We keep losing orders from pattern and mould shops that cut big foam, wood and resin-board moulds, so I want our own three-axis CNC gantry router. The biggest mould is 1.4 x 2.2 m and 600 mm high, and the machine has to pass over it with a cutter sticking out 150 mm. Table load is 500 kg per square metre, and clamps fit size 14 T-slots (DIN 650). We need at least 8 kW and 20,000 rpm at the spindle, cutters up to 5 kg, and 40 m/min rapids over the table. With 1 kN sideways on the cutter it shouldn't give more than 0.3 mm. There's fine dust everywhere, all day.

Customers have 380 V three-phase, and we can connect 19.5 kW at most. They also have 6 bar shop air. Floor space is 4.0 x 4.6 m, with 4 m of height, and the machine must stay under 7 t. Our standard control cabinet stands beside it and plugs in with two size 24B connectors. Emergency stops have to follow EN 60204-1, and an operator should find a button at any corner.

We'd build 30 a year, and parts and labour have to come in under €45,000 each. We're a steel fabrication and machining shop with no foundry. Our portal mill takes the largest frames, but it isn't straight enough for guideways longer than about 1.7 m. Don't plan on buying a bigger one.

---

**What the mould asks of the travels**

A 1,400 x 2,200 mm mould needs room round it for the cutter. I allow 100 mm on each side and 150 mm at each end, so X travels 1,600 mm and Y 2,500 mm. Z gets 800 mm. This takes the collet from 32 mm above the table, for short cutters on flat work, to 832 mm. With 150 mm of cutter out, the tip still clears the table by 682 mm.

The loads are 1 kN at the cutter in any direction, 27 kN on the 1,800 x 3,000 mm table, and the machine's own moving weight at full speed.

**Moving bridge, high walls**

A fixed bridge over a moving table needs the table's length plus its travel: 3,000 + 2,500 = 5,500 mm. The floor space is 4,600 mm, so the bridge moves.

It could stand on tall legs running on low rails. The middle of the beam would then sit about 1.2 m above the guides, and every start and stop would rock it. I raise the rails instead, on two fixed walls whose tops are 1,335 mm above the floor. The beam's middle is then only 260 mm above the rail tops, and the drives carry no legs. The price is access: moulds are loaded from the ends or by crane, not from the side.

**Frames from plate and tube**

Cast iron damps well, but 30 sets a year don't repay the patterns. Sections about twice as thick as my 6 and 8 mm steel would add some 2 t and break the 7 t limit. So bed, walls, beam, saddle and ram are S235 weldments, laser-cut or sawn, then stress-relieved before any seat on them is milled.

The bed is a ladder of 150 x 200 x 6 tubes on 15 levelling feet. Each wall is a 250 mm wide box with seven ribs. The beam is a 300 x 380 mm box. Under a full table, a cross tube without a middle foot carries 4.3 kN. That bends it with about 2 kN m, or 9 MPa in the tube alone.

**Long guideways without a long, straight mill**

The Y rails are 3,440 mm long and the X rails 2,320 mm, beyond what the portal mill can cut straight. Their seats, and those of the racks, are separate ground bars. They are aligned on the finished weldment, screwed down and bedded in 5 mm of poured epoxy. Rails and racks then lie against rows of 8 mm pins. The Z rails are 1,520 mm long, so their seats are milled directly on the welded saddle.

The beam's feet have the same problem. Bolted down hard, a foot tilted by welding would twist the preloaded guide blocks. Each foot therefore sits on 4.5 mm of epoxy paste while its two jack screws hold the beam. Its six M16 bolts are tightened after the cure, and the dowel holes are reamed through foot and carriage together.

**Driving 2.5 metres at 45 m/min**

A ball screw is too slow here. At 3.4 m long with a 35 mm root, whirling limits it to about 15.1 x 10⁷ x 35 / 3,400² = 460 rpm. Even with a 40 mm lead it would have to turn at 1,000 rpm for the 40 m/min asked. I use module 3 helical racks with a 20-tooth pinion, a 10:1 planetary gearbox and a 10 N m servo.

- Speed: 45 m/min is 225 rpm at the pinion and 2,250 rpm at the motor, which is rated for 2,500.
- Force: 10 N m x 10 x 0.96 / 31.8 mm = 3 kN continuous per drive.
- Gearbox at the 7.5 kN peak: 239 N m against 410, and 8.0 kN radial against 9.

Y has a drive on each wall. With one drive only, a cut at the far end of X would yaw the bridge: 1 kN x 2.2 m, held by guide blocks only 610 mm apart. Together the two give 6 kN. After the cut takes 1 kN, that leaves about 2.6 m/s² for an estimated 1.6 t and the motors' rotors, which act like 0.3 t more.

The pinion slides on to its shaft over a fitted key, and an end screw holds it, so no pressing force goes through the gearbox bearings. Slots in the milled aluminium mount, and a jack screw that pushes on it, set the mesh.

**Keeping the cutter stiff**

At the bottom of the stroke the collet is 1.14 m below the middle of the two X rails on the beam's face. These are 270 mm apart, so 1 kN at the cutter puts 1,000 x 1,273 / 270 = 4.7 kN on the lower pair of blocks. A third rail on top of the beam, about 260 mm further back, shares this moment through the saddle's shelf.

The ram's guide blocks travel with it, so its overhang stays at 1,067 mm at any height. Its box is 285 x 147 mm, with I = 42 x 10⁶ mm⁴, and bends 1,000 x 1,067³ / (3 x 210,000 x 42 x 10⁶) = 0.05 mm. Twist of the beam adds 575,000 x 1,400 / (81,000 x 430 x 10⁶) x 1,150 = 0.03 mm. I estimate 0.05 to 0.13 mm for saddle, rails and blocks.

**Lifting the ram**

The ram weighs about 230 kg with its spindle. A 40 x 10 ball screw with a braked 9.55 N m servo gives 9.55 x 2π x 0.9 / 0.01 = 5.4 kN. The rack drive's 3 kN would leave only 0.8 kN for cutting if the air failed.

Two 63 mm air cylinders carry the weight, so the motor doesn't hold it all day. At 4 bar, which 6 bar shop air supplies with margin, they pull 2 x 2,803 mm² x 0.4 MPa = 2.2 kN. A 5 kg cutter changes this by about 2 %, so the pressure needs no resetting.

**A table that wears**

The T-slots lie between six extruded aluminium planks. One die serves 180 planks a year and saves milling slots 3 m long. PVC facings take the cutter marks. They slide into dovetails, and one screw at the front lets them grow: about 4 mm over 20 K. The screw head lies 2 mm down, so the facing can be skimmed by that much.

**Dust, cables and stopping**

Pleated bellows cover the Y and X guides, and a pump oils their blocks. Three cable chains in series feed bridge, saddle and ram. Their tightest bend is R125, or 7.8 times the 16 mm spindle cable. A box on a tray beside the right wall takes the cabinet's two connectors.

A stop button sits at each of the four wall ends. The axis drives first brake under power, and their torque is removed after 0.3 s; the spindle's inverter ramps down and is cut off after 6 s. Cutting power at once would leave X and Y to their motors' weaker dynamic brakes. Beyond the limit switches, hydraulic absorbers catch an axis that coasts in unbraked, but not one that its drives still push: two of 500 J for an estimated 540 J on Y, and one of 300 J for 215 J on X. The limit switches of X and Y therefore cut the torque directly, not through the controller or after 0.3 s. Each holds in a relay in the cabinet; when a dog covers the switch, or its cable breaks, the relay takes the torque off the X and Y drives. A key switch bridges the relays while it is held, to drive the axis back slowly. From switch to absorber there are at least 40 mm, or 53 ms at 45 m/min. I allow 30 ms for switch, relay and drive; that an axis then only coasts in has to be tested.

**Building and servicing it**

The bed is levelled first, then come the walls, decks and table, and the Y guides. The carriages and beam follow, then the X guides, saddle, Z drive, ram and spindle. Cables and covers come last. Once their facings are slid out, the two middle planks lift off to reach the inner feet.

**Check against the brief**

- Mould 1.4 x 2.2 m: met, with travels of 1.6 x 2.5 m.
- 600 mm high under a 150 mm cutter: met, 682 mm.
- Table load and T-slots: met, 27 kN in all, which bends the cross tubes to 9 MPa against S235's 235 MPa, and size 14.
- Spindle: power and speed met, 9 kW and 24,000 rpm; running a 5 kg cutter is to be tested.
- Rapids: met, 45 m/min.
- 0.3 mm at 1 kN: to be tested. For a force along Y the estimates add up to 0.13 to 0.21 mm at the collet, without the share of carriages and walls. That share, the 150 mm of cutter and a force along X have still to be worked out.
- Supply: 380 V and shop air met; the air balance runs at 4 bar. The 19.5 kW limit needs a cap, and isn't shown to be met yet: the motors' ratings alone add up to 9 + 3 x 2.6 + 2 = 18.8 kW, before losses, and staying within it uncapped would take 18.8 / 19.5 = 96 % efficiency. The controller therefore holds the spindle to 9 kW and the four servos to 5 kW together. At an estimated 80 % from supply to shaft they draw 14 / 0.8 = 17.5 kW, and the 24 V supply adds 0.2 kW. That is only 9 % under the limit, on a guessed efficiency. The makers' figures must replace it before release; below 14 / 19.3 = 73 % the servos' cap has to come down. Y's 6 kN at full speed takes 6 x 0.75 / 0.96 = 4.7 kW, so the cap costs acceleration when several axes speed up together.
- Floor space and height: met, about 3.62 x 4.13 m and 3.50 m.
- Mass: met, about 6 t.
- Cabinet connectors: met, two size 24B.
- Emergency stop: buttons met, one at each corner; the stopping sequence is to be tested with the cabinet.
- Dust: missed on Z, else to be tested. The Z screw and rails are open and greased by hand. They need bellows as well; room for the folds has to be worked out, and may cost height.
- Cost: not costed. Plate weldments, grouted seats and shared drives and guide sizes serve it, but part prices and shop hours have to be added up against the €45,000 before release.

I accept three more limits. The spindle can't skim the table's whole rim. Cutters are changed by hand. Moulds with steep sides deeper than the cutter's reach must be glued up and cut in layers no thicker than that reach. Turning the biggest one on its side won't do: it would stand 1,400 mm high, and the collet rises only to 832 mm.

The model below still lacks the bellows on Z, which holds up release.

design.py (build123d, millimetres) builds the pieces and their assembly, and ends with product, the parts list, where each made piece names the folder of its shop programs. Part 1 of 4:

FILE: design.py
"""High-wall CNC gantry router: Y bridge, X saddle, and a Z ram that carries the spindle on its face."""

import math
from collections import defaultdict
from contextlib import contextmanager
from functools import cache

from build123d import *


Y_RANGE, X_RANGE, Z_RANGE = (-1160, 1340), (-800, 800), (-800, 0)

# Stock, threads and edges
GRIND = 0.5
MILL_STOCK = 3  # at least, on the seats of bed, walls, saddle and ram that are milled after welding and stress relief
SEAT, PLATE, SLAB, BAR = 20 - GRIND, 20 - 2 * GRIND, 25 - 2 * GRIND, 15 - GRIND  # finished on one face, on both, on both, on one
SHEET, BEND_R, LEAD_IN, COVER_PLAY = 2, 2, 0.5, 0.5
CUT_EDGE_BREAK = 0.4  # on laser-cut and sawn edges that a hand meets
PITCH = {3: 0.5, 4: 0.7, 5: 0.8, 6: 1, 8: 1.25, 10: 1.5, 12: 1.75, 16: 2, 24: 3}
CLEAR = {3: 3.2, 4: 4.5, 5: 5.5, 6: 6.6, 8: 9, 10: 11, 12: 13.5, 16: 17.5, 24: 25}
SINK = {8: (14, 9), 10: (17, 11), 12: (20, 13)}  # counterbores: diameter, depth

# Bed: a welded ladder of box tubes on levelling feet
BED_LENGTH, BED_WIDTH, BED_Z, BAY = 3960, 3120, 115, 475
TUBE_W, TUBE_H, TUBE_WALL, CAP_T = 150, 200, 6, 5
RISER_W, RISER_H, RISER_WALL, RISER_LENGTH = 120, 80, 6, 2280
FOOT_PLATE, FOOT_PLATE_T, FOOT_D = 100, 25, 120
PAD_LENGTH, PAD_W, PAD_BOLT, PAD_DOWEL, DOWEL_D = 380, 110, 160, 32, 12
BEARER_W = 60
SIDE_LENGTH, CROSS_LENGTH, SIDE_X = BED_LENGTH - 2 * CAP_T, BED_WIDTH - 2 * TUBE_W, (BED_WIDTH - TUBE_W) / 2
BED_TOP = BED_Z + TUBE_H
RISER_TOP = BED_TOP + RISER_H
STATIONS = [k * BAY for k in range(-4, 5)]

# Table and decks; the T-slots between the planks are size 14 to DIN 650, for DIN 508 nuts
PLANKS, PLANK_W, PLANK_H, PLANK_WALL, TABLE_LENGTH, TABLE_Y = 6, 300, 38, 5, 3000, -450
SLOT_W, SLOT_ROOM, SLOT_LIP, SLOT_UNDERCUT, VOID_W, VOID_PITCH = 14, 24, 14, 10, 48, 54
FACING_W, FACING_T = 270, 8
FACING_BEVEL, FACING_PLAY, DOVETAIL_H, FACING_SCREW, FACING_SINK, SKIM = 4, 0.4, 4, (20 - TABLE_LENGTH / 2, 0), 15.2, 2
DECK_T, SIDE_DECK_W, REAR_DECK_LENGTH, SIDE_DECK_SCREW, REAR_DECK_SCREW = 5, 324, 995, 1065, 800
TABLE_W, PLANK_Z, SLOT_TOP = PLANKS * PLANK_W, RISER_TOP + SEAT, PLANK_H + DOVETAIL_H
BEARER_STATIONS = STATIONS[:7]

# Walls
WALL_X, WALL_W, WALL_TOP = 1355, 250, 1335
WALL_T, WALL_CAP_T, WALL_END_T = 8, 20, 10
HAND_HOLE, RIB_WINDOW, CROSSING_Z, STOP_BUTTON_Z = (220, 600), (120, 760), 376, 1100
WALL_Z = BED_TOP + 2 * SEAT
WALL_H, WALL_LENGTH = WALL_TOP - WALL_CAP_T - WALL_Z, BED_LENGTH - 2 * WALL_END_T

# Size 35 profile guides (ISO 12090)
RAIL_W, RAIL_H, RAIL_PITCH, RAIL_SEAT_W = 34, 29, 80, 70
BLOCK_W, BLOCK_H, BLOCK_LENGTH, BLOCK_FACE, BLOCK_SCREWS, NIPPLE_D, NIPPLE_AT, NIPPLE_Z = 70, 55, 112, 80, 50, 8, 62, 39
Y_RAIL_LENGTH, X_RAIL_LENGTH, Z_RAIL_LENGTH = 3440, 2320, 1520
Y_RAIL_OFFSET, Y_RACK_OFFSET, Y_SEAT_OFFSET, Y_SEAT_W = -50, 26, -25, 90  # outward from the middle of the wall

# Seats of rails and racks on walls and beam: ground bars are aligned on the finished weldments and bedded in epoxy
GROUT_T, SEAT_SCREW_PITCH = SEAT - BAR, 280  # the bed takes up 3 of welding bow each way; until it has cured, jack screws stand in the bars' threads
PIN_D, PIN_LENGTH, PIN_PITCH = 8, 20, 400  # each rail and rack is pushed against a row of datum pins

# Rack drives: module 3 helical, 10:1 planetary gearbox, 130-flange servo
MODULE, TOOTH_PITCH, PINION_TEETH, BACKLASH = 3, 10, 20, 0.2
RACK_H, RACK_BACK, RACK_HOLE, RACK_SCREW_PITCH, Y_RACK_LENGTH, X_RACK_LENGTH = 29, 26, 16.5, 125, 3375, 2000  # butted lengths are drawn as one
PINION_R = PINION_TEETH * TOOTH_PITCH / math.tau
HELIX = math.acos(math.pi * MODULE / TOOTH_PITCH)
GEAR_RATIO, GEARBOX_D, GEARBOX_H, GEARBOX_PILOT, GEARBOX_CIRCLE, GEARBOX_SHAFT, PINION_PLAY = 10, 120, 122, 90, 108, 32, 0.02  # the pinion's seat is H6/h6
SERVO_W, SERVO_PILOT, SERVO_CIRCLE, SERVO_SHAFT, SERVO_LENGTH, Z_SERVO_LENGTH = 130, 110, 145, 22, 209, 232
SERVO_STUB, SERVO_CAP, ROTOR_D = 57, (104, 43), 65
POWER_PLUG, ENCODER_PLUG = (140, 105), (125, 22)  # reach from the axis; height over the flange, and under the end
MOUNT_LENGTH, MOUNT_W, MOUNT_FLANGE, MOUNT_FLOOR, MOUNT_D, MOUNT_ROOM, MOUNT_SEAT, MOUNT_MOUTH = 192, 140, 15, 19, 136, 122, 5, 74
MOUNT_SCREWS, MESH_SHIFT, JACK_AT, JACK_W, JACK_LENGTH, JACK_SCREWS = (164, 90), 8, 90, 20, 70, 44
END_WASHER_D, END_WASHER_T = 42, 5

# Ends of travel: a dog covers the limit switch to the end of the buffer's stroke; X and Y lose their torque there, and Z brakes within its overrun
# From full speed, with 10 ms of delay, Z stands 18 past its travel; unbraked, Y brings 540 J to two shock absorbers and X 215 J to one
Y_OVERRUN, X_OVERRUN, Z_OVERRUN, LIMIT_PAST, SWITCH_LENGTH, SWITCH_GAP, SILL = 55, 48, 30, 8, 60, 2, SEAT + 9
STOP_T, STOP_SPAN, STOP_H, SHOCK_AT, SHOCK_D, SHOCK_PITCH, SHOCK_HEAD = 20, (-84, 44), 78, (20, 54), 32, 1.5, 28
Y_SHOCK, X_SHOCK = (50, 20, 110), (25, 0, 85)  # stroke, the body's stand before its plate, the body's length
DOG_W, Y_DOG_LENGTH, Y_DOG_T, Y_DOG_NOSE, X_DOG_LENGTH, X_DOG_H = 20, 110, 6, 40, 80, SEAT + BLOCK_H - SILL

# Bridge
BRIDGE_W, BRIDGE_GAP, BRIDGE_Y = 3400, 2420, -90
HOUSING_Z, STEP_Z, HOUSING_TOP, STEP_R, HOUSING_LENGTH, CROWN_LENGTH = 1375, 1820, 1970, 30, 810, 510
HOUSING_W, HOUSING_X = (BRIDGE_W - BRIDGE_GAP) / 2, (BRIDGE_W + BRIDGE_GAP) / 4
LIP_Z, LIP_W, LIP_T, LIP_LENGTH = 1400, 105, 20, BRIDGE_GAP - 10
STRIKER_T, STRIKER_SCREWS, Y_BLOCKS, Y_DRIVE_Y = 10, (-55, 30), (-305, -85, 85, 305), -382
OUTER_SCREWS, INNER_SCREWS, CABLE_NOTCH, TRAY_END_T = (-250, 0, 250), (-290, 360), 72, 4
SKIRTS_X, SKIRT_H, SKIRT_FLANGE, SKIRT_SCREWS, APRON_T, APRON_Y = (1260, 1484), 70, 46, [(38, y) for y in (-330, 0, 330)], 5, 35
BEAM_LENGTH, BEAM_W, BEAM_H, BEAM_FACE_T, BEAM_T, DIAPHRAGM_T, DIAPHRAGM_PITCH = 3140, 300, 380, 15, 12, 10, 515
BEAM_FOOT, BEAM_FOOT_X, BEAM_BOLTS, BEAM_DOWEL, MOTOR_WAY_X = (340, 390), 1400, (140, 174), 70, 1236
# The welded feet are bedded in epoxy on the carriages, so that their bolts don't twist the guide blocks; until it has cured, the beam stands on jack screws
BEAM_FOOT_T = 15
CHOCK_T = SEAT - BEAM_FOOT_T
CARRIAGE_W, CARRIAGE_LENGTH = HOUSING_W - 2 * (SHEET + COVER_PLAY), HOUSING_LENGTH - 2 * (SHEET + 2 * COVER_PLAY + STRIKER_T)
CARRIAGE_Z = WALL_TOP + SEAT + BLOCK_H
BEAM_Z = CARRIAGE_Z + SLAB + SEAT
BEAM_TOP, BEAM_FRONT, BEAM_BACK = BEAM_Z + BEAM_H, BRIDGE_Y - BEAM_W / 2, BRIDGE_Y + BEAM_W / 2
BEAM_INSIDE, BEAM_MIDDLE = BEAM_W - BEAM_FACE_T - BEAM_T, BRIDGE_Y + (BEAM_FACE_T - BEAM_T) / 2
Y_DRIVE_X = WALL_X + Y_RACK_OFFSET + PINION_R

# Bellows; at the ends of travel the pleats open to three quarters of their cloth
WALL_BELLOWS_W, WALL_BELLOWS_Z, WALL_BELLOWS_H, WALL_PLEAT, WALL_PLEATS = 236, 1337, 125, 46, 40
BEAM_BELLOWS_Z, BEAM_BELLOWS_W, BEAM_PLEAT, BEAM_PLEATS = 1422, 410, 52, 22
FABRIC, FRAME_BAND = 1.2, 30
FRAME_GAP = 6  # the steel end frames pass so far over the welded walls and beam
WALL_FRAME_HOLES, BEAM_FRAME_HOLES = [(-65, 107), (65, 107)], [(19, 140), (170, 529), (340, 529)]
BEAM_BELLOWS_Y, BEAM_BELLOWS_H, REAR_HEM = BRIDGE_Y - CROWN_LENGTH / 2, HOUSING_TOP - BEAM_BELLOWS_Z, BEAM_TOP + 4 - BEAM_BELLOWS_Z
BEAM_FRAME_SCREWS = [(BEAM_BELLOWS_Y + y, BEAM_BELLOWS_Z + z) for y, z in BEAM_FRAME_HOLES]

# Saddle
X_RAILS_Z, X_BLOCK_X = (1496, 1766), 220
TOP_RAIL_Y, CROSS_RIBS, RIB_DEPTH, LEG_DEPTH, KNEE_Y = -25, (1540, 1630), 68, 22, -182  # a third rail under the shelf, and ribs, take the tower's moment
SADDLE_W, SADDLE_Z, SHOULDER_Z, CHEEK_T = 554, 1455, 2005, 8
TOWER_W, TOWER_TOP, TOWER_DEPTH, TOWER_INSIDE, TOWER_RIB_T, TOWER_BACK_T = 290, 3031, 100, 220, 20, 20
SHELF_BACK, X_DRIVE_Y, TOWER_ENTRY_Z, TOWER_EXIT_Z, TOWER_EXITS, RIB_HOLE = 70, -110, 2230, 3002, 172, (-262, 2085)
HOOD_W, HOOD_TOP, HOOD_LENGTH, HOOD_SCREWS = SADDLE_W - 2 * COVER_PLAY, 2286, 280, [(-170, 1990), (20, 1990)]
CYLINDER_X, CYLINDER_D, CYLINDER_BORE, CYLINDER_LENGTH, ROD_D, EYE_Z, EYE_W = 222, 68, 63, 1100, 20, 1888, 21
BRACKET_W, BRACKET_LENGTH, BRACKET_T, CYLINDER_SCREWS = 128, 180, 20, (100, 50)  # flange holes to ISO 15552 MF1
SENSOR_BOX, SENSOR_BOX_Y, SENSOR_BOX_Z, BOX_SCREWS = (150, 150, 76), -220, 2053, [(-275, 2025), (-245, 2025)]
BOX_WALL, BOARD, BOARD_SCREWS, BOARD_BOSS, BOARD_Z, INPUTS, INPUT_PITCH, SOCKET_ROW, SOCKET_H = 5, (110, 100, 1.6), (100, 90), 7, 14, 3, 17, 30, 8
SADDLE_BACK = BEAM_FRONT - SEAT - BLOCK_H
SADDLE_FRONT, TOWER_BACK, SHELF_Z = SADDLE_BACK - SLAB, SADDLE_BACK + TOWER_DEPTH, BEAM_TOP + SEAT + BLOCK_H
SHELF_TOP, CHEEK_X = SHELF_Z + SLAB, SADDLE_W / 2 + CHEEK_T

# Z drive: 40 x 10 ball screw with a DIN 69051 nut; one bored housing holds its thrust bearings and the servo's pilot, a BF30 its foot
Z_RAIL_X, Z_RAIL_Z, Z_BLOCKS, SPACER_H, SPACER_SCREWS, SPACER_LIP = 105, 2220, (2360, 2620, 2880), 45, 80, (5, 6)
SCREW_D, LEAD, JOURNAL_D, SCREW_END_D, SUPPORT_W, SUPPORT_RISE, SUPPORT_H, SUPPORT_SCREWS = 40, 10, 30, 25, 128, 51, 89, 102
FIXED_Z, FIXED_H, FIXED_ROWS, FIXED_PINS, FLOATING_H, RING_H, COUPLING_Z, Z_SERVO_Z = 2887, 45, (11, 34, 120), 75, 32, 20, 2958, 3055
NUT_D, NUT_FLANGE, NUT_LENGTH, NUT_CIRCLE, NUT_HOUSING, NUT_HOUSING_SCREWS = 63, 14, 79, 78, (110, 90, 70), (84, 36)
TOWER_CAP_T, MOTOR_CABLE_HOLE = 20, (55, -262)
SCREW_Y, NUT_Z = SADDLE_FRONT - SUPPORT_RISE, FIXED_Z - RING_H - Z_OVERRUN - NUT_FLANGE
FLOATING_Z = NUT_Z - NUT_LENGTH + Z_RANGE[0] - Z_OVERRUN - RING_H - FLOATING_H
Z_LIMITS = [(40, NUT_Z - NUT_HOUSING[2] + Z_RANGE[0] - LIMIT_PAST), (40, NUT_Z + LIMIT_PAST)]  # the nut's housing is their dog

# Spindle; heights from the middle of its plate
SPINDLE_Y, SPINDLE_Z, SPINDLE_PLATE_H, SPINDLE_PLATE_SCREWS = -670, 1565, 220, [(x, y) for x in (-123, 123) for y in (-87, 0, 87)]
SPINDLE_W, SPINDLE_DEPTH, SPINDLE_SPAN, CAP_H, NOSE_D, NOSE_Z = 160, 140, (-145, 185), 88, 122, -178
SHAFT_D, COLLET_D, COLLET_H, TOOL_Z, TERMINAL_BOX, TERMINAL_GLAND = 36, 50, 30, -272, (48, 76, 132), (102, -45)
SPINDLE_PLATE_T, SPINDLE_DOWELS, TERMINALS_Z = 15 - 2 * GRIND, [(-100, -44), (100, -44)], 120
SPINDLE_SCREWS = [(x, y) for x in (-45, 45) for y in (-80, 0, 80)]

# Ram: a flat-faced welded box, with a cover over its upper part
RAM_W, RAM_Z, RAM_TOP, COVER_Z, SPINDLE_CABLE_Z, GLAND_HOLE = 290, 1390, 2970, 1920, 2242, 25.5
COVER_FRONT, COVER_LEG, COVER_SCREWS = -800, 236, (2020, 2445, 2870)
RAM_T, RAM_LID_T, BOX_TOP, RAM_RIBS, DRIVER_HOLE = 8, 10, 2940, (RAM_Z, 1700, 2000, 2356, 2700), 24
EAR_SCREWS = [(115, EYE_Z - 40), (115, EYE_Z + 40)]
RAM_BACK, RAM_FRONT, BOX_W = SADDLE_FRONT - BLOCK_H - SPACER_H, SPINDLE_Y + SPINDLE_DEPTH / 2 + SPINDLE_PLATE_T, RAM_W - 2 * (SHEET + COVER_PLAY)
RAM_INSIDE, SIDE_DEPTH, CYLINDER_Y = BOX_W - 2 * RAM_T, RAM_BACK - PLATE - BAR - RAM_FRONT, RAM_BACK - 3 - EYE_W / 2
RAM_MIDDLE, COVER_SCREW_Y = RAM_BACK - PLATE - SIDE_DEPTH / 2, RAM_FRONT + BAR / 2

# Cable chains: inner width, bend radius, and the straights at the fixed and the moving end
CHAIN_H, CHAIN_SIDE, LINK, CHAIN_TAB, ANCHOR_SCREWS = 50, 10, 62.5, 4, [(-14, 12), (14, 12)]
Z_BEND_Z, Z_CHAIN_Z, Z_CHAIN_Y, Z_CHAIN_EARS, HANGER_Y = 3345, 2855, -505, 132, -471  # the fixed end hangs into the ram's open top
Z_CHAIN = (90, 125, Z_BEND_Z - Z_CHAIN_Z, Z_BEND_Z - RAM_TOP)
ARM_REACH, ARM_BAR, ARM_Y, CHAIN_ARM_T = 1895, (1290, 1340), -475, 15
Y_CHAIN, Y_CHAIN_AT, X_CHAIN, X_CHAIN_AT = (175, 150, 820, 820), (1790, -215, 900), (125, 125, 500, 500), (-60, 165)
Y_TRAY, Y_TRAY_Y, X_TRAY, TRAY_T, STUB_W, STUB_WALL, STUBS = (3200, 250, 60), -140, (LIP_LENGTH, 210, 50), 6, 50, 4, STATIONS[1::2]
RISE_AT, SHELF_T, ARM_FOOT_SCREWS, HANGER_SCREWS = (1600, -370), 8, [(1660, -455), (1660, -415)], 180
BASE_BOX, BASE_BOX_Y, RECEIVER_X, RECEIVER_D, RECEIVER_INLET, RECEIVER_OUTLET, PUMP_AT = (196, 300, 130), -1580, 1600, 200, -600, -380, (1080, 1550)
OIL_AT, SHELF_OIL_AT, MANIFOLD_AT, SETTER_AT = (0, 290), (-140, -170), (-204, -275), (2 * PLANK_W, -1740)
OIL_HOLE, SHELF_OIL_HOLES, NECK_OIL_HOLE, RIB_OIL_X, OIL_HOLE_D = (-93, 225), [(-148, -297), (-135, -65)], (-294, 1845), 142, 14
OUTLETS, OUTLET_TOP, OIL_LINE_Y = [(x, y) for x in (-13, 13, 0) for y in (-4.5, 4.5)], 36, BEAM_FRONT - SEAT - NIPPLE_Z
HOSE_D, BRANCH_D, PORT_Z, PORT_REACH, MANIFOLD_TOP = 16, 12, 12, 58, 48  # air hoses of 11 and 8 bore
TRAY_EARTH, CARRIAGE_EARTH, SHELF_EARTH, RAM_EARTH, EARTH_CLAMP, EARTH_TAB, TOOTHED_T = (1682, -1340), (1650, -200), (230, -90), (-100, 2750), 16, 3, 0.7
TRUNK_WAY, CABLE_WAY, ROUND_WAY, SMALL_WAY, LINER_W, LINER_T = (190, 30), (64, 28), 44, 32, 24, 2
BLOCK_FEET, PUMP_FEET, STATION_FEET, SETTER_FEET, BASE_BOX_FEET = 56, 150, 88, 66, (130, 220)
Y_TRAY_Z = Y_CHAIN_AT[2] - CHAIN_H / 2 - TRAY_T
Y_SHELF_Z = Y_CHAIN_AT[2] + 2 * Y_CHAIN[1] - CHAIN_H / 2 - SHELF_T
X_CHAIN_Z = SHELF_Z + CHAIN_H / 2 - 2 * X_CHAIN[1]
X_TRAY_Z = X_CHAIN_Z - CHAIN_H / 2 - TRAY_T
STUB_LENGTH = ARM_REACH - WALL_X - WALL_W / 2

STEEL, SHEET_STEEL, ALUMINIUM = "mild steel S235", "steel DC01", "aluminium 6061-T6"
WHITE, TEAL, BLACK, DARK, BLACKENED = "#e2e3e5 paint", "#12707f paint", "#17181a paint", "#55575a paint", "blackened steel"
UP, DOWN, LEFT, RIGHT, FRONT, REAR = (0, 0, 1), (0, 0, -1), (-1, 0, 0), (1, 0, 0), (0, -1, 0), (0, 1, 0)
CUT, CENTRE, SIDES = Mode.SUBTRACT, [(0, 0)], (-1, 1)

# The lines that lie side by side in the chains, with their diameters
POWER, SIGNAL, EARTH, AIR, OIL = "black rubber", "#2b2d30 rubber", "#9bb52e plastic", "#2d7dd2 plastic", "#e6dfc0 plastic"
TRUNK = {"earth": (5, EARTH), "Z power": (10, POWER), "Z encoder": (6, SIGNAL), "spindle": (16, POWER), "X power": (10, POWER), "X encoder": (6, SIGNAL),
         "oil": (4, OIL), "air": (HOSE_D, AIR), "sensors": (8, SIGNAL), "pump": (4, SIGNAL), "X left limit": (4, SIGNAL), "X right limit": (4, SIGNAL),
         "Y left power": (10, POWER), "Y left encoder": (6, SIGNAL), "Y right power": (10, POWER), "Y right encoder": (6, SIGNAL)}
LANE_GAP, SENSOR_D = 2.5, 4
LANE_WIDTHS = [d + LANE_GAP for d, _ in TRUNK.values()]
LANES = {name: sum(LANE_WIDTHS[:k]) + (LANE_WIDTHS[k] - sum(LANE_WIDTHS)) / 2 for k, name in enumerate(TRUNK)}


# ---- Patterns and features


def row(length, pitch, y=0):
    count = int(length // pitch)
    return [((k - (count - 1) / 2) * pitch, y) for k in range(count)]


def datum_pins(length, edge, side):
    """A row of pins that touch an edge from one side."""
    return row(length + 0.75 * PIN_PITCH, PIN_PITCH, edge + side * PIN_D / 2)


def seat_screws(length, *lines):
    return [(x, lines[k % len(lines)]) for k, (x, _) in enumerate(row(length + SEAT_SCREW_PITCH - 40, SEAT_SCREW_PITCH))]


def corners(w, h, x=0, y=0):
    return [(x + i * w / 2, y + j * h / 2) for i in SIDES for j in SIDES]


def pair(w, x=0, y=0):
    return [(x + s * w / 2, y) for s in SIDES]


def polar(r, angle):
    return r * math.cos(math.radians(angle)), r * math.sin(math.radians(angle))


def bolt_circle(d, count, x=0, y=0):
    return [(x + u, y + v) for u, v in (polar(d / 2, (k + 0.5) * 360 / count) for k in range(count))]


def level(z):
    return Plane.XY.offset(z)


def datum(x, y, z=0):
    """A work plane on which the piece's origin has the machine's coordinates x, y."""
    return Plane((-x, -y, z))


def rect(x0, x1, y0, y1, r=0, mode=Mode.ADD):
    with Locations(((x0 + x1) / 2, (y0 + y1) / 2)):
        if r:
            RectangleRounded(abs(x1 - x0), abs(y1 - y0), r, mode=mode)
        else:
            Rectangle(abs(x1 - x0), abs(y1 - y0), mode=mode)


def outline(*points, mode=Mode.ADD):
    turning = sum(a[0] * b[1] - b[0] * a[1] for a, b in zip(points, points[1:] + points[:1]))
    Polygon(*(points if turning > 0 else points[::-1]), align=None, mode=mode)


def mirrored(*points):
    return [*points, *((-x, y) for x, y in points[::-1])]


def slots(spots, length, w, angle=0):
    with Locations(*spots):
        SlotOverall(length, w, rotation=angle, mode=CUT)


def slab(x0, x1, y0, y1, z0, z1, mode=Mode.ADD):
    with Locations((x0, y0, z0)):
        Box(x1 - x0, y1 - y0, z1 - z0, align=Align.MIN, mode=mode)


def disc(d, z0, z1, mode=Mode.ADD, spots=CENTRE, on=Plane.XY):
    with Locations(on), Locations(*[(x, y, (z0 + z1) / 2) for x, y in spots]):
        Cylinder(d / 2, abs(z1 - z0), mode=mode)


def holes(spots, d, on=Plane.XY, depth=None):
    with Locations(on), Locations(*spots):
        Hole(d / 2, depth)


def tapped(spots, d, depth, on, way=-1):
    """Blind threads, drilled three pitches deeper."""
    disc(d, 0, way * depth, CUT, spots, on)
    disc(round(d - PITCH[d] + 0.01, 1), 0, way * (depth + 3 * PITCH[d]), CUT, spots, on)


def counterbored(spots, d, z, way=-1, depth=None):
    holes(spots, CLEAR[d])
    disc(SINK[d][0], z, z + way * (depth or SINK[d][1]), CUT, spots)


def rims(piece, *circles):
    """The round edges of the given (diameter, height)."""
    return [e for e in piece.edges().filter_by(GeomType.CIRCLE) for d, z in circles if abs(2 * e.radius - d) < 0.01 and abs(e.arc_center.Z - z) < 0.01]


def break_edges(piece, axis=Axis.Z, ends=(0, -1), rim=True):
    """Chamfers the end faces along an axis: the openings that they have so far, and their rim."""
    levels = piece.faces().filter_by(axis).group_by(axis)
    wires = [wire for end in ends for face in levels[end] for wire in (face.wires() if rim else face.inner_wires())]
    chamfer([edge for wire in wires for edge in wire.edges()], CUT_EDGE_BREAK)


def threads(spots, d, depth, on=Plane.XY, pitch=None, male=False):
    return [{"male": male, "d": d, "pitch": pitch or PITCH[d], "from": list(on.from_local_coords((x, y, 0))), "to": list(on.from_local_coords((x, y, -depth)))} for x, y in spots]


PIECES = {}


def name_of(maker):
    return maker.__name__.removeprefix("make_").replace("_", " ").capitalize()


def made(material, finish, tapping=None):
    def listed(maker):
        PIECES[name_of(maker)] = {"folder": maker.__name__.removeprefix("make_"), "material": material, "finish": finish, **({"threads": tapping} if tapping else {})}
        return cache(maker)
    return listed


def bought(what, material, finish, grams, tapping=None):
    def listed(maker):
        PIECES[name_of(maker)] = {"bought": what, "material": material, "finish": finish, "grams": grams, **({"threads": tapping} if tapping else {})}
        return cache(maker)
    return listed


def box_section(w, h, wall):
    with BuildSketch(Plane.YZ) as section:
        RectangleRounded(w, h, 2 * wall)
        RectangleRounded(w - 2 * wall, h - 2 * wall, wall, mode=CUT)
    return section.sketch


def channel_section(w, h):
    with BuildSketch(Plane.YZ) as section:
        rect(-w / 2, w / 2, 0, h)
        rect(TRAY_T - w / 2, w / 2 - TRAY_T, TRAY_T, h, mode=CUT)
    return section.sketch


def bent_section(w, h):
    """A U of sheet, w wide and h high outside."""
    with BuildSketch(Plane.XZ) as section:
        rect(-w / 2, w / 2, 0, 2 * h, BEND_R + SHEET)
        rect(SHEET - w / 2, w / 2 - SHEET, SHEET, 2 * h - SHEET, BEND_R, CUT)
        rect(-w, w, h, 3 * h, mode=CUT)
    return section.sketch


def blank(length, w, r=0):
    with BuildSketch() as face:
        rect(-length / 2, length / 2, -w / 2, w / 2, r)
    return face.sketch


def chain_screws(chain):
    """On the tab at the moving end of a lying chain: back from the end, and across."""
    return [(-15, s * (chain[0] / 2 - 15)) for s in SIDES]


def anchor_screws(chain):
    """In the feet of the two brackets beside a chain's end link: along, and across."""
    return [(x, s * (chain[0] / 2 + CHAIN_SIDE + y)) for s in SIDES for x, y in ANCHOR_SCREWS]


# ---- Bed and table


@made(STEEL, WHITE)
def make_side_tube():
    with BuildPart() as tube:
        extrude(box_section(TUBE_W, TUBE_H, TUBE_WALL), SIDE_LENGTH / 2, both=True)
        break_edges(tube, Axis.X)
        holes([(y, 0) for y in STATIONS[::2]], CLEAR[24], level(-TUBE_H / 2), TUBE_WALL)  # room for the feet's studs, and vents
    return tube.part


@made(STEEL, WHITE)
def make_cross_tube():
    with BuildPart() as tube:
        extrude(box_section(TUBE_W, TUBE_H, TUBE_WALL), CROSS_LENGTH / 2, both=True)
        holes(CENTRE, CLEAR[24], level(-TUBE_H / 2), TUBE_WALL)
    return tube.part


@made(STEEL, WHITE)
def make_riser_tube():
    with BuildPart() as tube:
        extrude(box_section(RISER_W, RISER_H, RISER_WALL), RISER_LENGTH / 2, both=True)
        holes(pair(2 * SIDE_DECK_SCREW) + pair(2 * REAR_DECK_SCREW), 6, level(RISER_H / 2), RISER_WALL)
    return tube.part


@made(STEEL, WHITE)
def make_tube_cap():
    with BuildPart() as cap:
        extrude(blank(TUBE_W - TUBE_WALL, TUBE_H - TUBE_WALL, 1.5 * TUBE_WALL), CAP_T)
    return cap.part


@made(STEEL, WHITE)
def make_foot_plate():
    with BuildPart() as plate:
        extrude(blank(FOOT_PLATE, FOOT_PLATE, 12), FOOT_PLATE_T)
        holes(CENTRE, 24)
    return plate.part


@made(STEEL, WHITE)
def make_wall_pad():
    with BuildPart() as pad:
        extrude(blank(PAD_LENGTH, PAD_W), SEAT)
        holes(pair(2 * PAD_BOLT), 16)
        holes([(PAD_BOLT, -PAD_DOWEL)], DOWEL_D)
    return pad.part


@made(STEEL, WHITE)
def make_table_bearer():
    with BuildPart() as bar:
        extrude(blank(TABLE_W, BEARER_W), SEAT)
        holes([p for x, _ in row(TABLE_W, PLANK_W) for p in pair(4 * VOID_PITCH, x)], 8)
    return bar.part


SLOT_ROOF, SLOT_FLOOR = SLOT_TOP - SLOT_LIP, SLOT_TOP - SLOT_LIP - SLOT_UNDERCUT
PLANK_EDGE, PLANK_SIDE, PLANK_THROAT, DOVETAIL = PLANK_W / 2 - COVER_PLAY, (PLANK_W - SLOT_ROOM) / 2, (PLANK_W - SLOT_W) / 2, FACING_W / 2 + FACING_BEVEL + FACING_PLAY
PLANK_OUTLINE = mirrored((PLANK_SIDE, 0), (PLANK_SIDE, SLOT_FLOOR - PLANK_WALL), (PLANK_EDGE, SLOT_FLOOR - PLANK_WALL), (PLANK_EDGE, SLOT_FLOOR), (PLANK_SIDE, SLOT_FLOOR),
                         (PLANK_SIDE, SLOT_ROOF), (PLANK_THROAT, SLOT_ROOF), (PLANK_THROAT, SLOT_TOP), (DOVETAIL - FACING_BEVEL * DOVETAIL_H / FACING_T, SLOT_TOP), (DOVETAIL, PLANK_H))
FACING_OUTLINE = mirrored((FACING_W / 2 + FACING_BEVEL, 0), (FACING_W / 2, FACING_T))
PLANK_VOIDS = [[(k * VOID_PITCH + x, y) for x, y in mirrored((VOID_W / 2, PLANK_WALL), (VOID_W / 2, PLANK_H - PLANK_WALL))] for k in range(-2, 3)]
PLANK_SCREWS = [(y - TABLE_Y, s * 2 * VOID_PITCH) for y in BEARER_STATIONS for s in SIDES]


@made("aluminium 6063-T6", "aluminium")
def make_table_plank():
    with BuildPart() as plank:
        with BuildSketch(Plane.YZ):
            outline(*PLANK_OUTLINE)
            for void in PLANK_VOIDS:
                outline(*void, mode=CUT)
        extrude(amount=TABLE_LENGTH / 2, both=True)
        break_edges(plank, Axis.X)
        holes(PLANK_SCREWS, CLEAR[8])
        holes(PLANK_SCREWS, 18, level(PLANK_H), PLANK_WALL)  # the driver's way in
        holes([FACING_SCREW], 5, level(PLANK_H), PLANK_WALL)
    return plank.part


@made("PVC", "#55535a plastic")
def make_table_facing():
    """Slides into the plank's dovetail from the front; one screw holds it, so it is free to grow."""
    with BuildPart() as strip:
        with BuildSketch(Plane.YZ):
            outline(*FACING_OUTLINE)
        extrude(amount=TABLE_LENGTH / 2, both=True)
        with Locations((*FACING_SCREW, FACING_T)):
            CounterSinkHole(CLEAR[5] / 2, FACING_SINK / 2, counter_sink_angle=90)
    return strip.part


SIDE_DECK_SCREWS = [(y, 0) for y in STATIONS]
REAR_DECK_SCREWS = [(s * REAR_DECK_SCREW, y - (BED_LENGTH - REAR_DECK_LENGTH) / 2) for s in SIDES for y in STATIONS[-2:]]


@made(STEEL, WHITE)
def make_side_deck():
    with BuildPart() as deck:
        extrude(blank(BED_LENGTH, SIDE_DECK_W, 3), DECK_T)
        break_edges(deck)
        holes(SIDE_DECK_SCREWS, CLEAR[6])
    return deck.part


@made(STEEL, TEAL)
def make_rear_deck():
    with BuildPart() as deck:
        extrude(blank(TABLE_W, REAR_DECK_LENGTH, 3), DECK_T)
        break_edges(deck)
        holes(REAR_DECK_SCREWS, CLEAR[6])
    return deck.part


# ---- Walls

WALL_BOLTS = [(x, s * PAD_BOLT) for x in STATIONS for s in SIDES]
WALL_DOWELS = [(x + PAD_DOWEL, PAD_BOLT) for x in (STATIONS[1], STATIONS[-2])]


@made(STEEL, WHITE)
def make_wall_foot():
    with BuildPart() as foot:
        extrude(blank(BED_LENGTH, PAD_LENGTH, 5), SEAT)
        break_edges(foot)
        holes(WALL_BOLTS, CLEAR[16])
        holes(WALL_DOWELS, DOWEL_D)
    return foot.part


@made(STEEL, WHITE)
def make_wall_inner_plate():
    with BuildPart() as plate:
        with BuildSketch():
            rect(-WALL_LENGTH / 2, WALL_LENGTH / 2, 0, WALL_H)
            slots(pair(BAY, y=CROSSING_Z - WALL_Z), *CABLE_WAY)  # cables cross under the deck
        extrude(amount=WALL_T)
    return plate.part


@made(STEEL, WHITE)
def make_wall_outer_plate():
    with BuildPart() as plate:
        with BuildSketch():
            rect(-WALL_LENGTH / 2, WALL_LENGTH / 2, 0, WALL_H)
            slots(row(WALL_LENGTH, BAY, WALL_H / 2), *HAND_HOLE[::-1], 90)  # for the welding torch and the cables
        extrude(amount=WALL_T)
        break_edges(plate, rim=False)
    return plate.part


@made(STEEL, WHITE)
def make_wall_rib():
    with BuildPart() as rib:
        with BuildSketch():
            rect(WALL_T - WALL_W / 2, WALL_W / 2 - WALL_T, 0, WALL_H)
            chamfer(vertices(), 15)
            slots([(0, WALL_H / 2)], *RIB_WINDOW[::-1], 90)
        extrude(amount=WALL_T)
        break_edges(rib, rim=False)
    return rib.part


@made(STEEL, WHITE)
def make_wall_end():
    on = datum(0, WALL_Z)
    with BuildPart() as end:
        with BuildSketch(on):
            rect(-WALL_W / 2, WALL_W / 2, WALL_Z, WALL_BELLOWS_Z + WALL_BELLOWS_H)
            fillet(vertices().group_by(Axis.Y)[-1], 6)
        extrude(amount=WALL_END_T)
        break_edges(end)
        holes([(x, y + WALL_BELLOWS_Z) for x, y in WALL_FRAME_HOLES] + pair(STATION_FEET, y=STOP_BUTTON_Z), 5, on)
        holes([(0, STOP_BUTTON_Z)], 14, on)
    return end.part


Y_END, X_END = BRIDGE_Y + Y_RANGE[1] + CARRIAGE_LENGTH / 2 + STRIKER_T, X_RANGE[1] + CHEEK_X
Y_STOP, X_STOP = Y_END + Y_OVERRUN + SHOCK_HEAD + sum(Y_SHOCK[:2]), X_END + X_OVERRUN + SHOCK_HEAD + sum(X_SHOCK[:2])
X_RACK_Y = X_DRIVE_Y - PINION_R
Y_LIMITS = pair(2 * (Y_END + Y_DOG_NOSE + LIMIT_PAST), y=Y_RACK_OFFSET + SHOCK_AT[0])
X_LIMITS = pair(2 * (X_END + LIMIT_PAST), y=X_RACK_Y + SHOCK_AT[0])
X_RACK_SEAT_OFFSET = -RAIL_SEAT_W / 2 - 2 * MODULE
Y_SEAT_SCREWS, RAIL_SEAT_SCREWS, RACK_SEAT_SCREWS = seat_screws(Y_RAIL_LENGTH, 8.5), seat_screws(X_RAIL_LENGTH, 25, -25), seat_screws(X_RACK_LENGTH, -5)
Y_SEAT_PINS = datum_pins(Y_RAIL_LENGTH, Y_RAIL_OFFSET + RAIL_W / 2 - Y_SEAT_OFFSET, 1) + datum_pins(Y_RACK_LENGTH, Y_RACK_OFFSET - RACK_BACK - Y_SEAT_OFFSET, -1)
RAIL_SEAT_PINS, RACK_SEAT_PINS = datum_pins(X_RAIL_LENGTH, -RAIL_W / 2, -1), datum_pins(X_RACK_LENGTH, -RACK_BACK - X_RACK_SEAT_OFFSET, -1)


@made(STEEL, WHITE, threads(Y_LIMITS, 12, -WALL_CAP_T, pitch=1))
def make_wall_top():
    with BuildPart() as top:
        extrude(blank(WALL_LENGTH, WALL_W), WALL_CAP_T)
        break_edges(top, ends=[-1])
        holes(Y_LIMITS, 12)
        holes(Y_SEAT_SCREWS, 8, datum(0, -Y_SEAT_OFFSET))
    return top.part


def seat_bar(length, w, tapping, screws, pins):
    with BuildPart() as seat:
        extrude(blank(length, w), BAR)
        holes(tapping, 8)
        holes(screws, CLEAR[8])
        holes(pins, PIN_D)
    return seat.part


@made(STEEL, WHITE)
def make_y_seat():
    tapping = row(Y_RAIL_LENGTH, RAIL_PITCH, Y_RAIL_OFFSET - Y_SEAT_OFFSET) + row(Y_RACK_LENGTH, RACK_SCREW_PITCH, Y_RACK_OFFSET - RACK_HOLE - Y_SEAT_OFFSET)
    return seat_bar(Y_RAIL_LENGTH, Y_SEAT_W, tapping, Y_SEAT_SCREWS, Y_SEAT_PINS)


@made(STEEL, WHITE, threads([SHOCK_AT], SHOCK_D, -STOP_T, pitch=SHOCK_PITCH))
def make_stop_plate():
    with BuildPart() as stop:
        with BuildSketch():
            rect(*STOP_SPAN, 0, STOP_H)
            fillet(vertices().group_by(Axis.Y)[-1], 12)
        extrude(amount=STOP_T)
        holes([SHOCK_AT], SHOCK_D)
    return stop.part


@made(STEEL, WHITE)
def make_tray_stub():
    with BuildPart() as stub:
        extrude(box_section(STUB_W, STUB_W, STUB_WALL), STUB_LENGTH / 2, both=True)
        break_edges(stub, Axis.X, ends=[-1])
        holes([(RECEIVER_X - ARM_REACH + STUB_LENGTH / 2, 0)], CLEAR[10])
        holes([(RECEIVER_X - ARM_REACH + STUB_LENGTH / 2, 0)], 20, level(STUB_W / 2), STUB_WALL)
    return stub.part


@made(STEEL, WHITE)
def make_y_tray():
    on = datum(Y_TRAY_Y, 0)
    with BuildPart() as tray:
        extrude(channel_section(*Y_TRAY[1:]), Y_TRAY[0] / 2, both=True)
        break_edges(tray, Axis.X)
        holes([(Y_CHAIN_AT[1] + CHAIN_H / 2 + x, y) for x, y in anchor_screws(Y_CHAIN)] + corners(*BASE_BOX_FEET[::-1], BASE_BOX_Y), 6, on)
        holes([(TRAY_EARTH[1], Y_CHAIN_AT[0] - TRAY_EARTH[0])], 6, on)
    return tray.part


# ---- Rack drive


@made(ALUMINIUM, "aluminium")
def make_gearbox_mount():
    top = SLAB + MOUNT_FLANGE
    with BuildPart() as mount:
        with BuildSketch(level(SLAB)):
            RectangleRounded(MOUNT_LENGTH, MOUNT_W, 10)
            slots(corners(*MOUNT_SCREWS), CLEAR[10] + MESH_SHIFT, CLEAR[10], 90)
        extrude(amount=MOUNT_FLANGE)
        disc(MOUNT_D, -MOUNT_FLOOR, SLAB)
        disc(MOUNT_ROOM, 0, top, CUT)
        disc(GEARBOX_PILOT, -MOUNT_SEAT, 0, CUT)
        holes(CENTRE, MOUNT_MOUTH)
        counterbored(bolt_circle(GEARBOX_CIRCLE, 4), 8, -MOUNT_FLOOR, 1)
        chamfer(rims(mount, (GEARBOX_PILOT, 0), (MOUNT_ROOM, top)), LEAD_IN)
    return mount.part


@made(STEEL, BLACKENED)
def make_jack_block():
    with BuildPart() as block:
        extrude(blank(JACK_LENGTH, JACK_W), JACK_W)
        holes(pair(JACK_SCREWS), CLEAR[8])
        holes([(0, JACK_W / 2)], 8, Plane.XZ)
    return block.part


@made(STEEL, BLACKENED)
def make_pinion_washer():
    with BuildPart() as washer:
        with BuildSketch(Plane.XZ):
            rect(CLEAR[10] / 2, END_WASHER_D / 2, 0, END_WASHER_T)
            chamfer(vertices().group_by(Axis.X)[-1].sort_by(Axis.Y)[-1], LEAD_IN)
        revolve(axis=Axis.Z)
    return washer.part


def drive_seat(on):
    """The window and threads for a gearbox mount and its jack block; y points away from the rack."""
    with BuildSketch(on, mode=Mode.PRIVATE) as window:
        with Locations((0, MESH_SHIFT / 2)):
            SlotOverall(MOUNT_D + 2 + MESH_SHIFT, MOUNT_D + 2, rotation=90)
    extrude(window.sketch, SLAB, mode=CUT)
    holes(corners(*MOUNT_SCREWS), 10, on)
    holes(pair(JACK_SCREWS, y=JACK_AT), 8, on)


# ---- Bridge; sizes across are from the machine's middle, sizes along from the beam's middle

Y_BLOCK_SCREWS = [p for y in Y_BLOCKS for p in corners(BLOCK_SCREWS, BLOCK_SCREWS, WALL_X + Y_RAIL_OFFSET, y)]
Y_BLOCK_PINS = [(WALL_X + Y_RAIL_OFFSET - (BLOCK_W + PIN_D) / 2, y) for y in (Y_BLOCKS[0], Y_BLOCKS[-1])]
FOOT_BOLTS = [(BEAM_FOOT_X + k * BEAM_BOLTS[0], s * BEAM_BOLTS[1]) for k in (-1, 0, 1) for s in SIDES]
FOOT_DOWELS = [(BEAM_FOOT_X + BEAM_DOWEL, s * BEAM_BOLTS[1]) for s in SIDES]
FOOT_JACKS = [(WALL_X + Y_RAIL_OFFSET, s * BEAM_BOLTS[1]) for s in SIDES]  # over the rail
FOOT_HOLES = FOOT_BOLTS + Y_BLOCK_SCREWS[4:12]


@made(STEEL, TEAL)
def make_carriage_plate():
    on = datum(HOUSING_X, 0)
    with BuildPart() as plate:
        with BuildSketch():
            RectangleRounded(CARRIAGE_W, CARRIAGE_LENGTH, 6)
            slots([(RISE_AT[0] - HOUSING_X, RISE_AT[1] - BRIDGE_Y)], *TRUNK_WAY, 90)
        extrude(amount=SLAB)
        break_edges(plate)
        drive_seat(Plane((Y_DRIVE_X - HOUSING_X, Y_DRIVE_Y - BRIDGE_Y, 0), FRONT, UP))
        holes(Y_BLOCK_SCREWS, CLEAR[8], on)
        holes(Y_BLOCK_PINS, PIN_D, on)
        holes(FOOT_BOLTS, 16, on)
        holes(FOOT_DOWELS, DOWEL_D, on)
        holes(ARM_FOOT_SCREWS, CLEAR[8], datum(HOUSING_X, BRIDGE_Y))
        holes(pair(BLOCK_FEET, *OIL_AT), 5)
        holes([OIL_HOLE], OIL_HOLE_D)
        holes([CARRIAGE_EARTH], 6, datum(HOUSING_X, BRIDGE_Y))
        holes([(x + s * u, y) for s, x in zip(SIDES, SKIRTS_X) for u, y in SKIRT_SCREWS], 6, on)
        for s, along in zip(SIDES, (INNER_SCREWS, OUTER_SCREWS)):
            tapped([(y, SLAB / 2) for y in along], 6, 12, Plane.YZ.offset(s * CARRIAGE_W / 2), -s)
            tapped([(WALL_X - HOUSING_X + x, SLAB / 2) for x in STRIKER_SCREWS], 8, 12, Plane.XZ.offset(s * CARRIAGE_LENGTH / 2), -s)
    return plate.part


@made(SHEET_STEEL, WHITE)
def make_carriage_skirt():
    """Keeps fingers from rail, rack and pinion."""
    with BuildPart() as skirt:
        with BuildSketch(Plane.XZ):
            rect(0, 2 * SKIRT_FLANGE, 0, 2 * SKIRT_H, BEND_R + SHEET)
            rect(SHEET, 2 * SKIRT_FLANGE, SHEET, 2 * SKIRT_H, BEND_R, CUT)
            rect(0, SKIRT_FLANGE, 0, SKIRT_H, mode=Mode.INTERSECT)
        extrude(amount=CARRIAGE_LENGTH / 2 + STRIKER_T, both=True)
        holes(SKIRT_SCREWS, CLEAR[6])
    return skirt.part


@made(STEEL, BLACKENED)
def make_striker():
    """Closes the carriage's end over rail and rack, carries the limit dog and meets the shock absorber."""
    with BuildPart() as striker:
        with BuildSketch():
            rect(-85, 85, SILL - SEAT - BLOCK_H, SLAB, 3)
            rect(Y_LIMITS[0][1] + DOG_W, SKIRTS_X[1] - WALL_X - 1, -SKIRT_H, SLAB, 3)  # keeps fingers from the pinion
            rect(Y_RAIL_OFFSET - RAIL_W / 2 - 4, Y_RACK_OFFSET + MODULE + 4, -BLOCK_H - 5, RAIL_H - BLOCK_H + 4, 5, CUT)
            rect(Y_RACK_OFFSET, Y_LIMITS[0][1] + DOG_W / 2, -BLOCK_H, SILL + Y_DOG_T - SEAT - BLOCK_H, mode=CUT)
        extrude(amount=STRIKER_T)
        holes([(x, SLAB / 2) for x in STRIKER_SCREWS], CLEAR[8])
    return striker.part


@made(STEEL, BLACKENED)
def make_y_limit_dog():
    with BuildPart() as dog:
        extrude(blank(Y_DOG_LENGTH, DOG_W), Y_DOG_T)
    return dog.part


@made(STEEL, TEAL)
def make_beam_foot():
    on = datum(BEAM_FOOT_X, 0)
    with BuildPart() as foot:
        extrude(blank(*BEAM_FOOT, 10), BEAM_FOOT_T)
        holes(FOOT_HOLES, CLEAR[16], on)
        holes(FOOT_DOWELS, DOWEL_D, on)
        holes(FOOT_JACKS, 8, on)
    return foot.part


@made(STEEL, TEAL)
def make_beam_face():
    with BuildPart() as face:
        with BuildSketch():
            rect(-BEAM_LENGTH / 2, BEAM_LENGTH / 2, 0, BEAM_H)
            rect(-LIP_LENGTH / 2, LIP_LENGTH / 2, LIP_Z - BEAM_Z, 0)
            slots(pair(2 * MOTOR_WAY_X, y=215), 150, 50, 90)  # cables to the Y servos
        extrude(amount=BEAM_FACE_T)
        holes([(x, y + z - BEAM_Z) for z in X_RAILS_Z for x, y in RAIL_SEAT_SCREWS], 8)
    return face.part


@made(STEEL, TEAL)
def make_beam_back():
    on = datum(0, BEAM_Z + BEAM_H / 2)
    with BuildPart() as back:
        extrude(blank(BEAM_LENGTH, BEAM_H), BEAM_T)
        break_edges(back)
        holes(pair(PUMP_FEET, *PUMP_AT), 6, on)
    return back.part


@made(STEEL, TEAL, threads(X_LIMITS, 12, -BEAM_T, datum(0, BEAM_MIDDLE), 1))
def make_beam_chord():
    with BuildPart() as chord:
        extrude(blank(BEAM_LENGTH, BEAM_INSIDE), BEAM_T)
        holes(X_LIMITS, 12, datum(0, BEAM_MIDDLE))  # in the lower chord the holes are drains
        holes(RAIL_SEAT_SCREWS, 8, datum(0, BEAM_MIDDLE - TOP_RAIL_Y))
        holes(RACK_SEAT_SCREWS, 8, datum(0, BEAM_MIDDLE - X_RACK_Y - X_RACK_SEAT_OFFSET))
    return chord.part


@made(STEEL, TEAL)
def make_beam_diaphragm():
    with BuildPart() as diaphragm:
        with BuildSketch():
            Rectangle(BEAM_INSIDE, BEAM_H - 2 * BEAM_T)
            chamfer(vertices(), 20)
            slots(CENTRE, 230, 140, 90)
        extrude(amount=DIAPHRAGM_T)
    return diaphragm.part


@made(STEEL, TEAL)
def make_x_rail_seat():
    return seat_bar(X_RAIL_LENGTH, RAIL_SEAT_W, row(X_RAIL_LENGTH, RAIL_PITCH), RAIL_SEAT_SCREWS, RAIL_SEAT_PINS)


@made(STEEL, TEAL)
def make_x_rack_seat():
    jacks = seat_screws(X_RACK_LENGTH, -24)
    return seat_bar(X_RACK_LENGTH, RAIL_SEAT_W, row(X_RACK_LENGTH, RACK_SCREW_PITCH, -RACK_HOLE - X_RACK_SEAT_OFFSET) + jacks, RACK_SEAT_SCREWS, RACK_SEAT_PINS)


@made(STEEL, TEAL)
def make_beam_lip():
    with BuildPart() as lip:
        extrude(blank(LIP_LENGTH, LIP_W), LIP_T)
    return lip.part

@made(STEEL, TEAL)
def make_x_tray():
    with BuildPart() as tray:
        extrude(channel_section(*X_TRAY[1:]), X_TRAY[0] / 2, both=True)
        holes([(X_CHAIN_AT[0] - CHAIN_H / 2 + x, X_CHAIN_AT[1] + y) for x, y in anchor_screws(X_CHAIN)], 6, datum(0, BEAM_BACK + X_TRAY[1] / 2))
    return tray.part


@made(STEEL, TEAL)
def make_tray_end():
    """Braces the X tray, and closes the housing's notch under it."""
    with BuildPart() as end:
        with BuildSketch(datum(BEAM_BACK, X_TRAY_Z)):
            rect(BEAM_BACK, X_CHAIN_AT[1] + CABLE_NOTCH + 10, CARRIAGE_Z + SLAB, X_TRAY_Z)
            rect(BEAM_BACK - 14, BEAM_BACK + 14, PUMP_AT[1] - 65, PUMP_AT[1] + 70, 6, CUT)  # the pump's lines
        extrude(amount=TRAY_END_T)
    return end.part


@made(STEEL, TEAL)
def make_chain_arm():
    post, (low, high) = ARM_FOOT_SCREWS[0][0], ARM_BAR
    with BuildPart() as arm:
        with BuildSketch(datum(post, low)):
            rect(post - 30, post + 30, low, CARRIAGE_Z)
            rect(post, ARM_REACH, low, high)
            rect(ARM_REACH - 40, ARM_REACH, Y_SHELF_Z, low)
            rect(post, ARM_REACH, Y_SHELF_Z - 10, Y_SHELF_Z + 30)
            fillet(vertices().group_by(Axis.X)[-1], 20)
        extrude(amount=CHAIN_ARM_T)
    return arm.part


@made(STEEL, TEAL)
def make_chain_arm_foot():
    with BuildPart() as foot:
        with BuildSketch():
            rect(-30, 30, 0, 85)
        extrude(amount=CHAIN_ARM_T)
        holes(ARM_FOOT_SCREWS, 8, datum(ARM_FOOT_SCREWS[0][0], ARM_Y))
    return foot.part


@made(STEEL, TEAL)
def make_y_chain_shelf():
    on = datum(0, ARM_Y)
    with BuildPart() as shelf:
        with BuildSketch(on):
            rect(-Y_CHAIN[0] / 2 - CHAIN_SIDE, Y_CHAIN[0] / 2 + CHAIN_SIDE, ARM_Y, Y_CHAIN_AT[1] + LINK)
            fillet(vertices().group_by(Axis.Y)[-1], 10)
        extrude(amount=SHELF_T)
        break_edges(shelf)
        holes([(y, Y_CHAIN_AT[1] + x) for x, y in chain_screws(Y_CHAIN)], 6, on)
    return shelf.part


# ---- End housings and bellows frames


def housing_profile():
    with BuildSketch(datum(0, HOUSING_Z)) as profile:
        rect(-HOUSING_LENGTH / 2, HOUSING_LENGTH / 2, HOUSING_Z, STEP_Z)
        fillet(vertices().group_by(Axis.Y)[-1], STEP_R)
        rect(-CROWN_LENGTH / 2, CROWN_LENGTH / 2, STEP_Z, HOUSING_TOP)
        fillet(vertices().group_by(Axis.Y)[-1], BEND_R + SHEET)
    return profile.sketch


@made(SHEET_STEEL, TEAL)
def make_housing_outer_side():
    with BuildPart() as side:
        extrude(housing_profile(), SHEET)
        with BuildSketch(datum(BRIDGE_Y, HOUSING_Z)):
            with Locations((Y_DRIVE_Y, STEP_Z - 130)), GridLocations(0, 20, 1, 6):
                SlotOverall(120, 6)  # vents beside the servo
        extrude(amount=SHEET, mode=CUT)
        break_edges(side)
        holes([(y, CARRIAGE_Z + SLAB / 2) for y in OUTER_SCREWS], CLEAR[6], datum(0, HOUSING_Z))
    return side.part


@made(SHEET_STEEL, TEAL)
def make_housing_inner_side():
    on = datum(BRIDGE_Y, HOUSING_Z)
    with BuildPart() as side:
        extrude(housing_profile(), SHEET)
        with BuildSketch(on):
            rect(BEAM_FRONT - 3, BEAM_BACK + 12, HOUSING_Z - 10, BEAM_TOP + 3, 3)
            rect(X_RACK_Y - 4, X_RACK_Y + STOP_SPAN[1], BEAM_Z, BEAM_TOP + STOP_H, 10)  # the shock absorber's tail
            rect(BRIDGE_Y, X_CHAIN_AT[1] + CABLE_NOTCH, HOUSING_Z - 20, X_CHAIN_Z + 20, 10)  # open below, so that it lifts off over the cables
        extrude(amount=SHEET, mode=CUT)
        break_edges(side)
        holes([(BRIDGE_Y + y, CARRIAGE_Z + SLAB / 2) for y in INNER_SCREWS], CLEAR[6], on)
        holes(BEAM_FRAME_SCREWS, CLEAR[5], on)
    return side.part


@made(SHEET_STEEL, TEAL)
def make_housing_step():
    high, deep, middle = STEP_Z - HOUSING_Z, (HOUSING_LENGTH - CROWN_LENGTH) / 2, WALL_X - HOUSING_X
    on = Plane((middle, WALL_BELLOWS_Z - HOUSING_Z, 0))
    with BuildPart() as step:
        with BuildSketch(Plane.YZ):
            rect(-high, high, 0, 2 * deep, STEP_R)
            rect(SHEET - high, high - SHEET, SHEET, 2 * deep - SHEET, STEP_R - SHEET, CUT)
            rect(0, 2 * high, -deep, deep, mode=Mode.INTERSECT)
        extrude(amount=HOUSING_W / 2 - SHEET, both=True)
        with BuildSketch(on):
            rect(FRAME_BAND - WALL_BELLOWS_W / 2, WALL_BELLOWS_W / 2 - FRAME_BAND, 0, WALL_BELLOWS_H - FRAME_BAND, 3)
        extrude(amount=SHEET, mode=CUT)
        break_edges(step, Axis.Y, ends=[0])
        holes(WALL_FRAME_HOLES, CLEAR[5], on)
    return step.part


@made(SHEET_STEEL, TEAL)
def make_housing_step_mirrored():
    with BuildPart() as step:
        add(make_housing_step())
        mirror(about=Plane.YZ, mode=Mode.REPLACE)
    return step.part


@made(SHEET_STEEL, TEAL)
def make_housing_crown():
    with BuildPart() as crown:
        extrude(bent_section(CROWN_LENGTH, HOUSING_TOP - STEP_Z + 10), HOUSING_W / 2 - SHEET, both=True)
    return crown.part


@made(SHEET_STEEL, BLACK)
def make_wall_bellows_frame():
    with BuildPart() as frame:
        with BuildSketch():
            rect(-WALL_BELLOWS_W / 2, WALL_BELLOWS_W / 2, WALL_TOP + FRAME_GAP - WALL_BELLOWS_Z, WALL_BELLOWS_H)
            rect(FRAME_BAND - WALL_BELLOWS_W / 2, WALL_BELLOWS_W / 2 - FRAME_BAND, -10, WALL_BELLOWS_H - FRAME_BAND, 3, CUT)
        extrude(amount=SHEET)
        holes(WALL_FRAME_HOLES, CLEAR[5])
    return frame.part


@made(SHEET_STEEL, BLACK)
def make_beam_bellows_frame():
    with BuildPart() as frame:
        with BuildSketch():
            rect(0, BEAM_BELLOWS_W, LIP_Z + LIP_T + FRAME_GAP - BEAM_BELLOWS_Z, BEAM_BELLOWS_H)
            rect(FRAME_BAND, BEAM_BELLOWS_W - FRAME_BAND, -10, BEAM_BELLOWS_H - FRAME_BAND, 3, CUT)
            rect(FRAME_BAND, BEAM_BELLOWS_W, 0, BEAM_TOP + FRAME_GAP - BEAM_BELLOWS_Z, mode=CUT)
        extrude(amount=SHEET)
        break_edges(frame)
        holes(BEAM_FRAME_HOLES, CLEAR[5])
    return frame.part


# ---- Saddle

X_BLOCK_SCREWS = [p for s in SIDES for z in X_RAILS_Z for p in corners(BLOCK_SCREWS, BLOCK_SCREWS, s * X_BLOCK_X, z)]
TOP_BLOCK_SCREWS = [p for s in SIDES for p in corners(BLOCK_SCREWS, BLOCK_SCREWS, s * X_BLOCK_X, TOP_RAIL_Y)]
FIXED_BOLTS = [p for z in FIXED_ROWS for p in pair(SUPPORT_SCREWS, y=z)]
SUPPORT_BOLTS = [(x, FIXED_Z + z) for x, z in FIXED_BOLTS] + pair(SUPPORT_SCREWS, y=FLOATING_Z + FLOATING_H / 2)
SADDLE_PINS = [(s * x, Z_RAIL_Z + z) for s in SIDES for z, x in datum_pins(Z_RAIL_LENGTH, Z_RAIL_X - RAIL_W / 2, -1)] + pair(SUPPORT_SCREWS, y=FIXED_Z + FIXED_PINS)
TOWER_CAP_SCREWS = [p for y in (SADDLE_BACK - SLAB / 2, TOWER_BACK - 25) for p in pair(TOWER_INSIDE + TOWER_RIB_T, y=y)]


@made(STEEL, WHITE, threads(Z_LIMITS, 12, -SLAB, datum(0, SADDLE_Z), 1))
def make_saddle_plate():
    on = datum(0, SADDLE_Z)
    with BuildPart() as plate:
        with BuildSketch(on):
            outline(*mirrored((SADDLE_W / 2, SADDLE_Z), (SADDLE_W / 2, SHOULDER_Z), (TOWER_W / 2, SHOULDER_Z), (TOWER_W / 2, TOWER_TOP)))
            fillet(vertices().group_by(Axis.Y)[1].sort_by(Axis.X)[1:3], 8)
        extrude(amount=SLAB)
        break_edges(plate)
        holes(X_BLOCK_SCREWS, CLEAR[8], on)
        holes([(s * Z_RAIL_X, Z_RAIL_Z + z) for s in SIDES for z, _ in row(Z_RAIL_LENGTH, RAIL_PITCH)], 8, on)
        holes(SUPPORT_BOLTS + Z_LIMITS, 12, on)
        holes(SADDLE_PINS, PIN_D, on)
        holes(pair(TOWER_EXITS, y=TOWER_EXIT_Z), SMALL_WAY, on)  # cables to the Z chain
        tapped([(x, SLAB / 2) for x, _ in TOWER_CAP_SCREWS[:2]], 10, 20, Plane.XZ.offset(SADDLE_Z - TOWER_TOP), 1)
    return plate.part


@made(STEEL, WHITE)
def make_saddle_shelf():
    on = datum(0, X_DRIVE_Y)
    with BuildPart() as shelf:
        with BuildSketch(on):
            rect(-SADDLE_W / 2, SADDLE_W / 2, SADDLE_BACK, SHELF_BACK)
        extrude(amount=SLAB)
        break_edges(shelf)
        drive_seat(Plane.XY)
        holes(pair(BLOCK_FEET, *SHELF_OIL_AT) + pair(BLOCK_FEET, *MANIFOLD_AT), 5, on)
        holes(TOP_BLOCK_SCREWS, CLEAR[8], on)
        holes(SHELF_OIL_HOLES, OIL_HOLE_D, on)
        holes([SHELF_EARTH], 6, on)
    return shelf.part


@made(STEEL, WHITE)
def make_saddle_apron():
    """Keeps fingers from the X pinion."""
    with BuildPart() as apron:
        extrude(blank(SADDLE_W, SKIRT_H), APRON_T)
    return apron.part
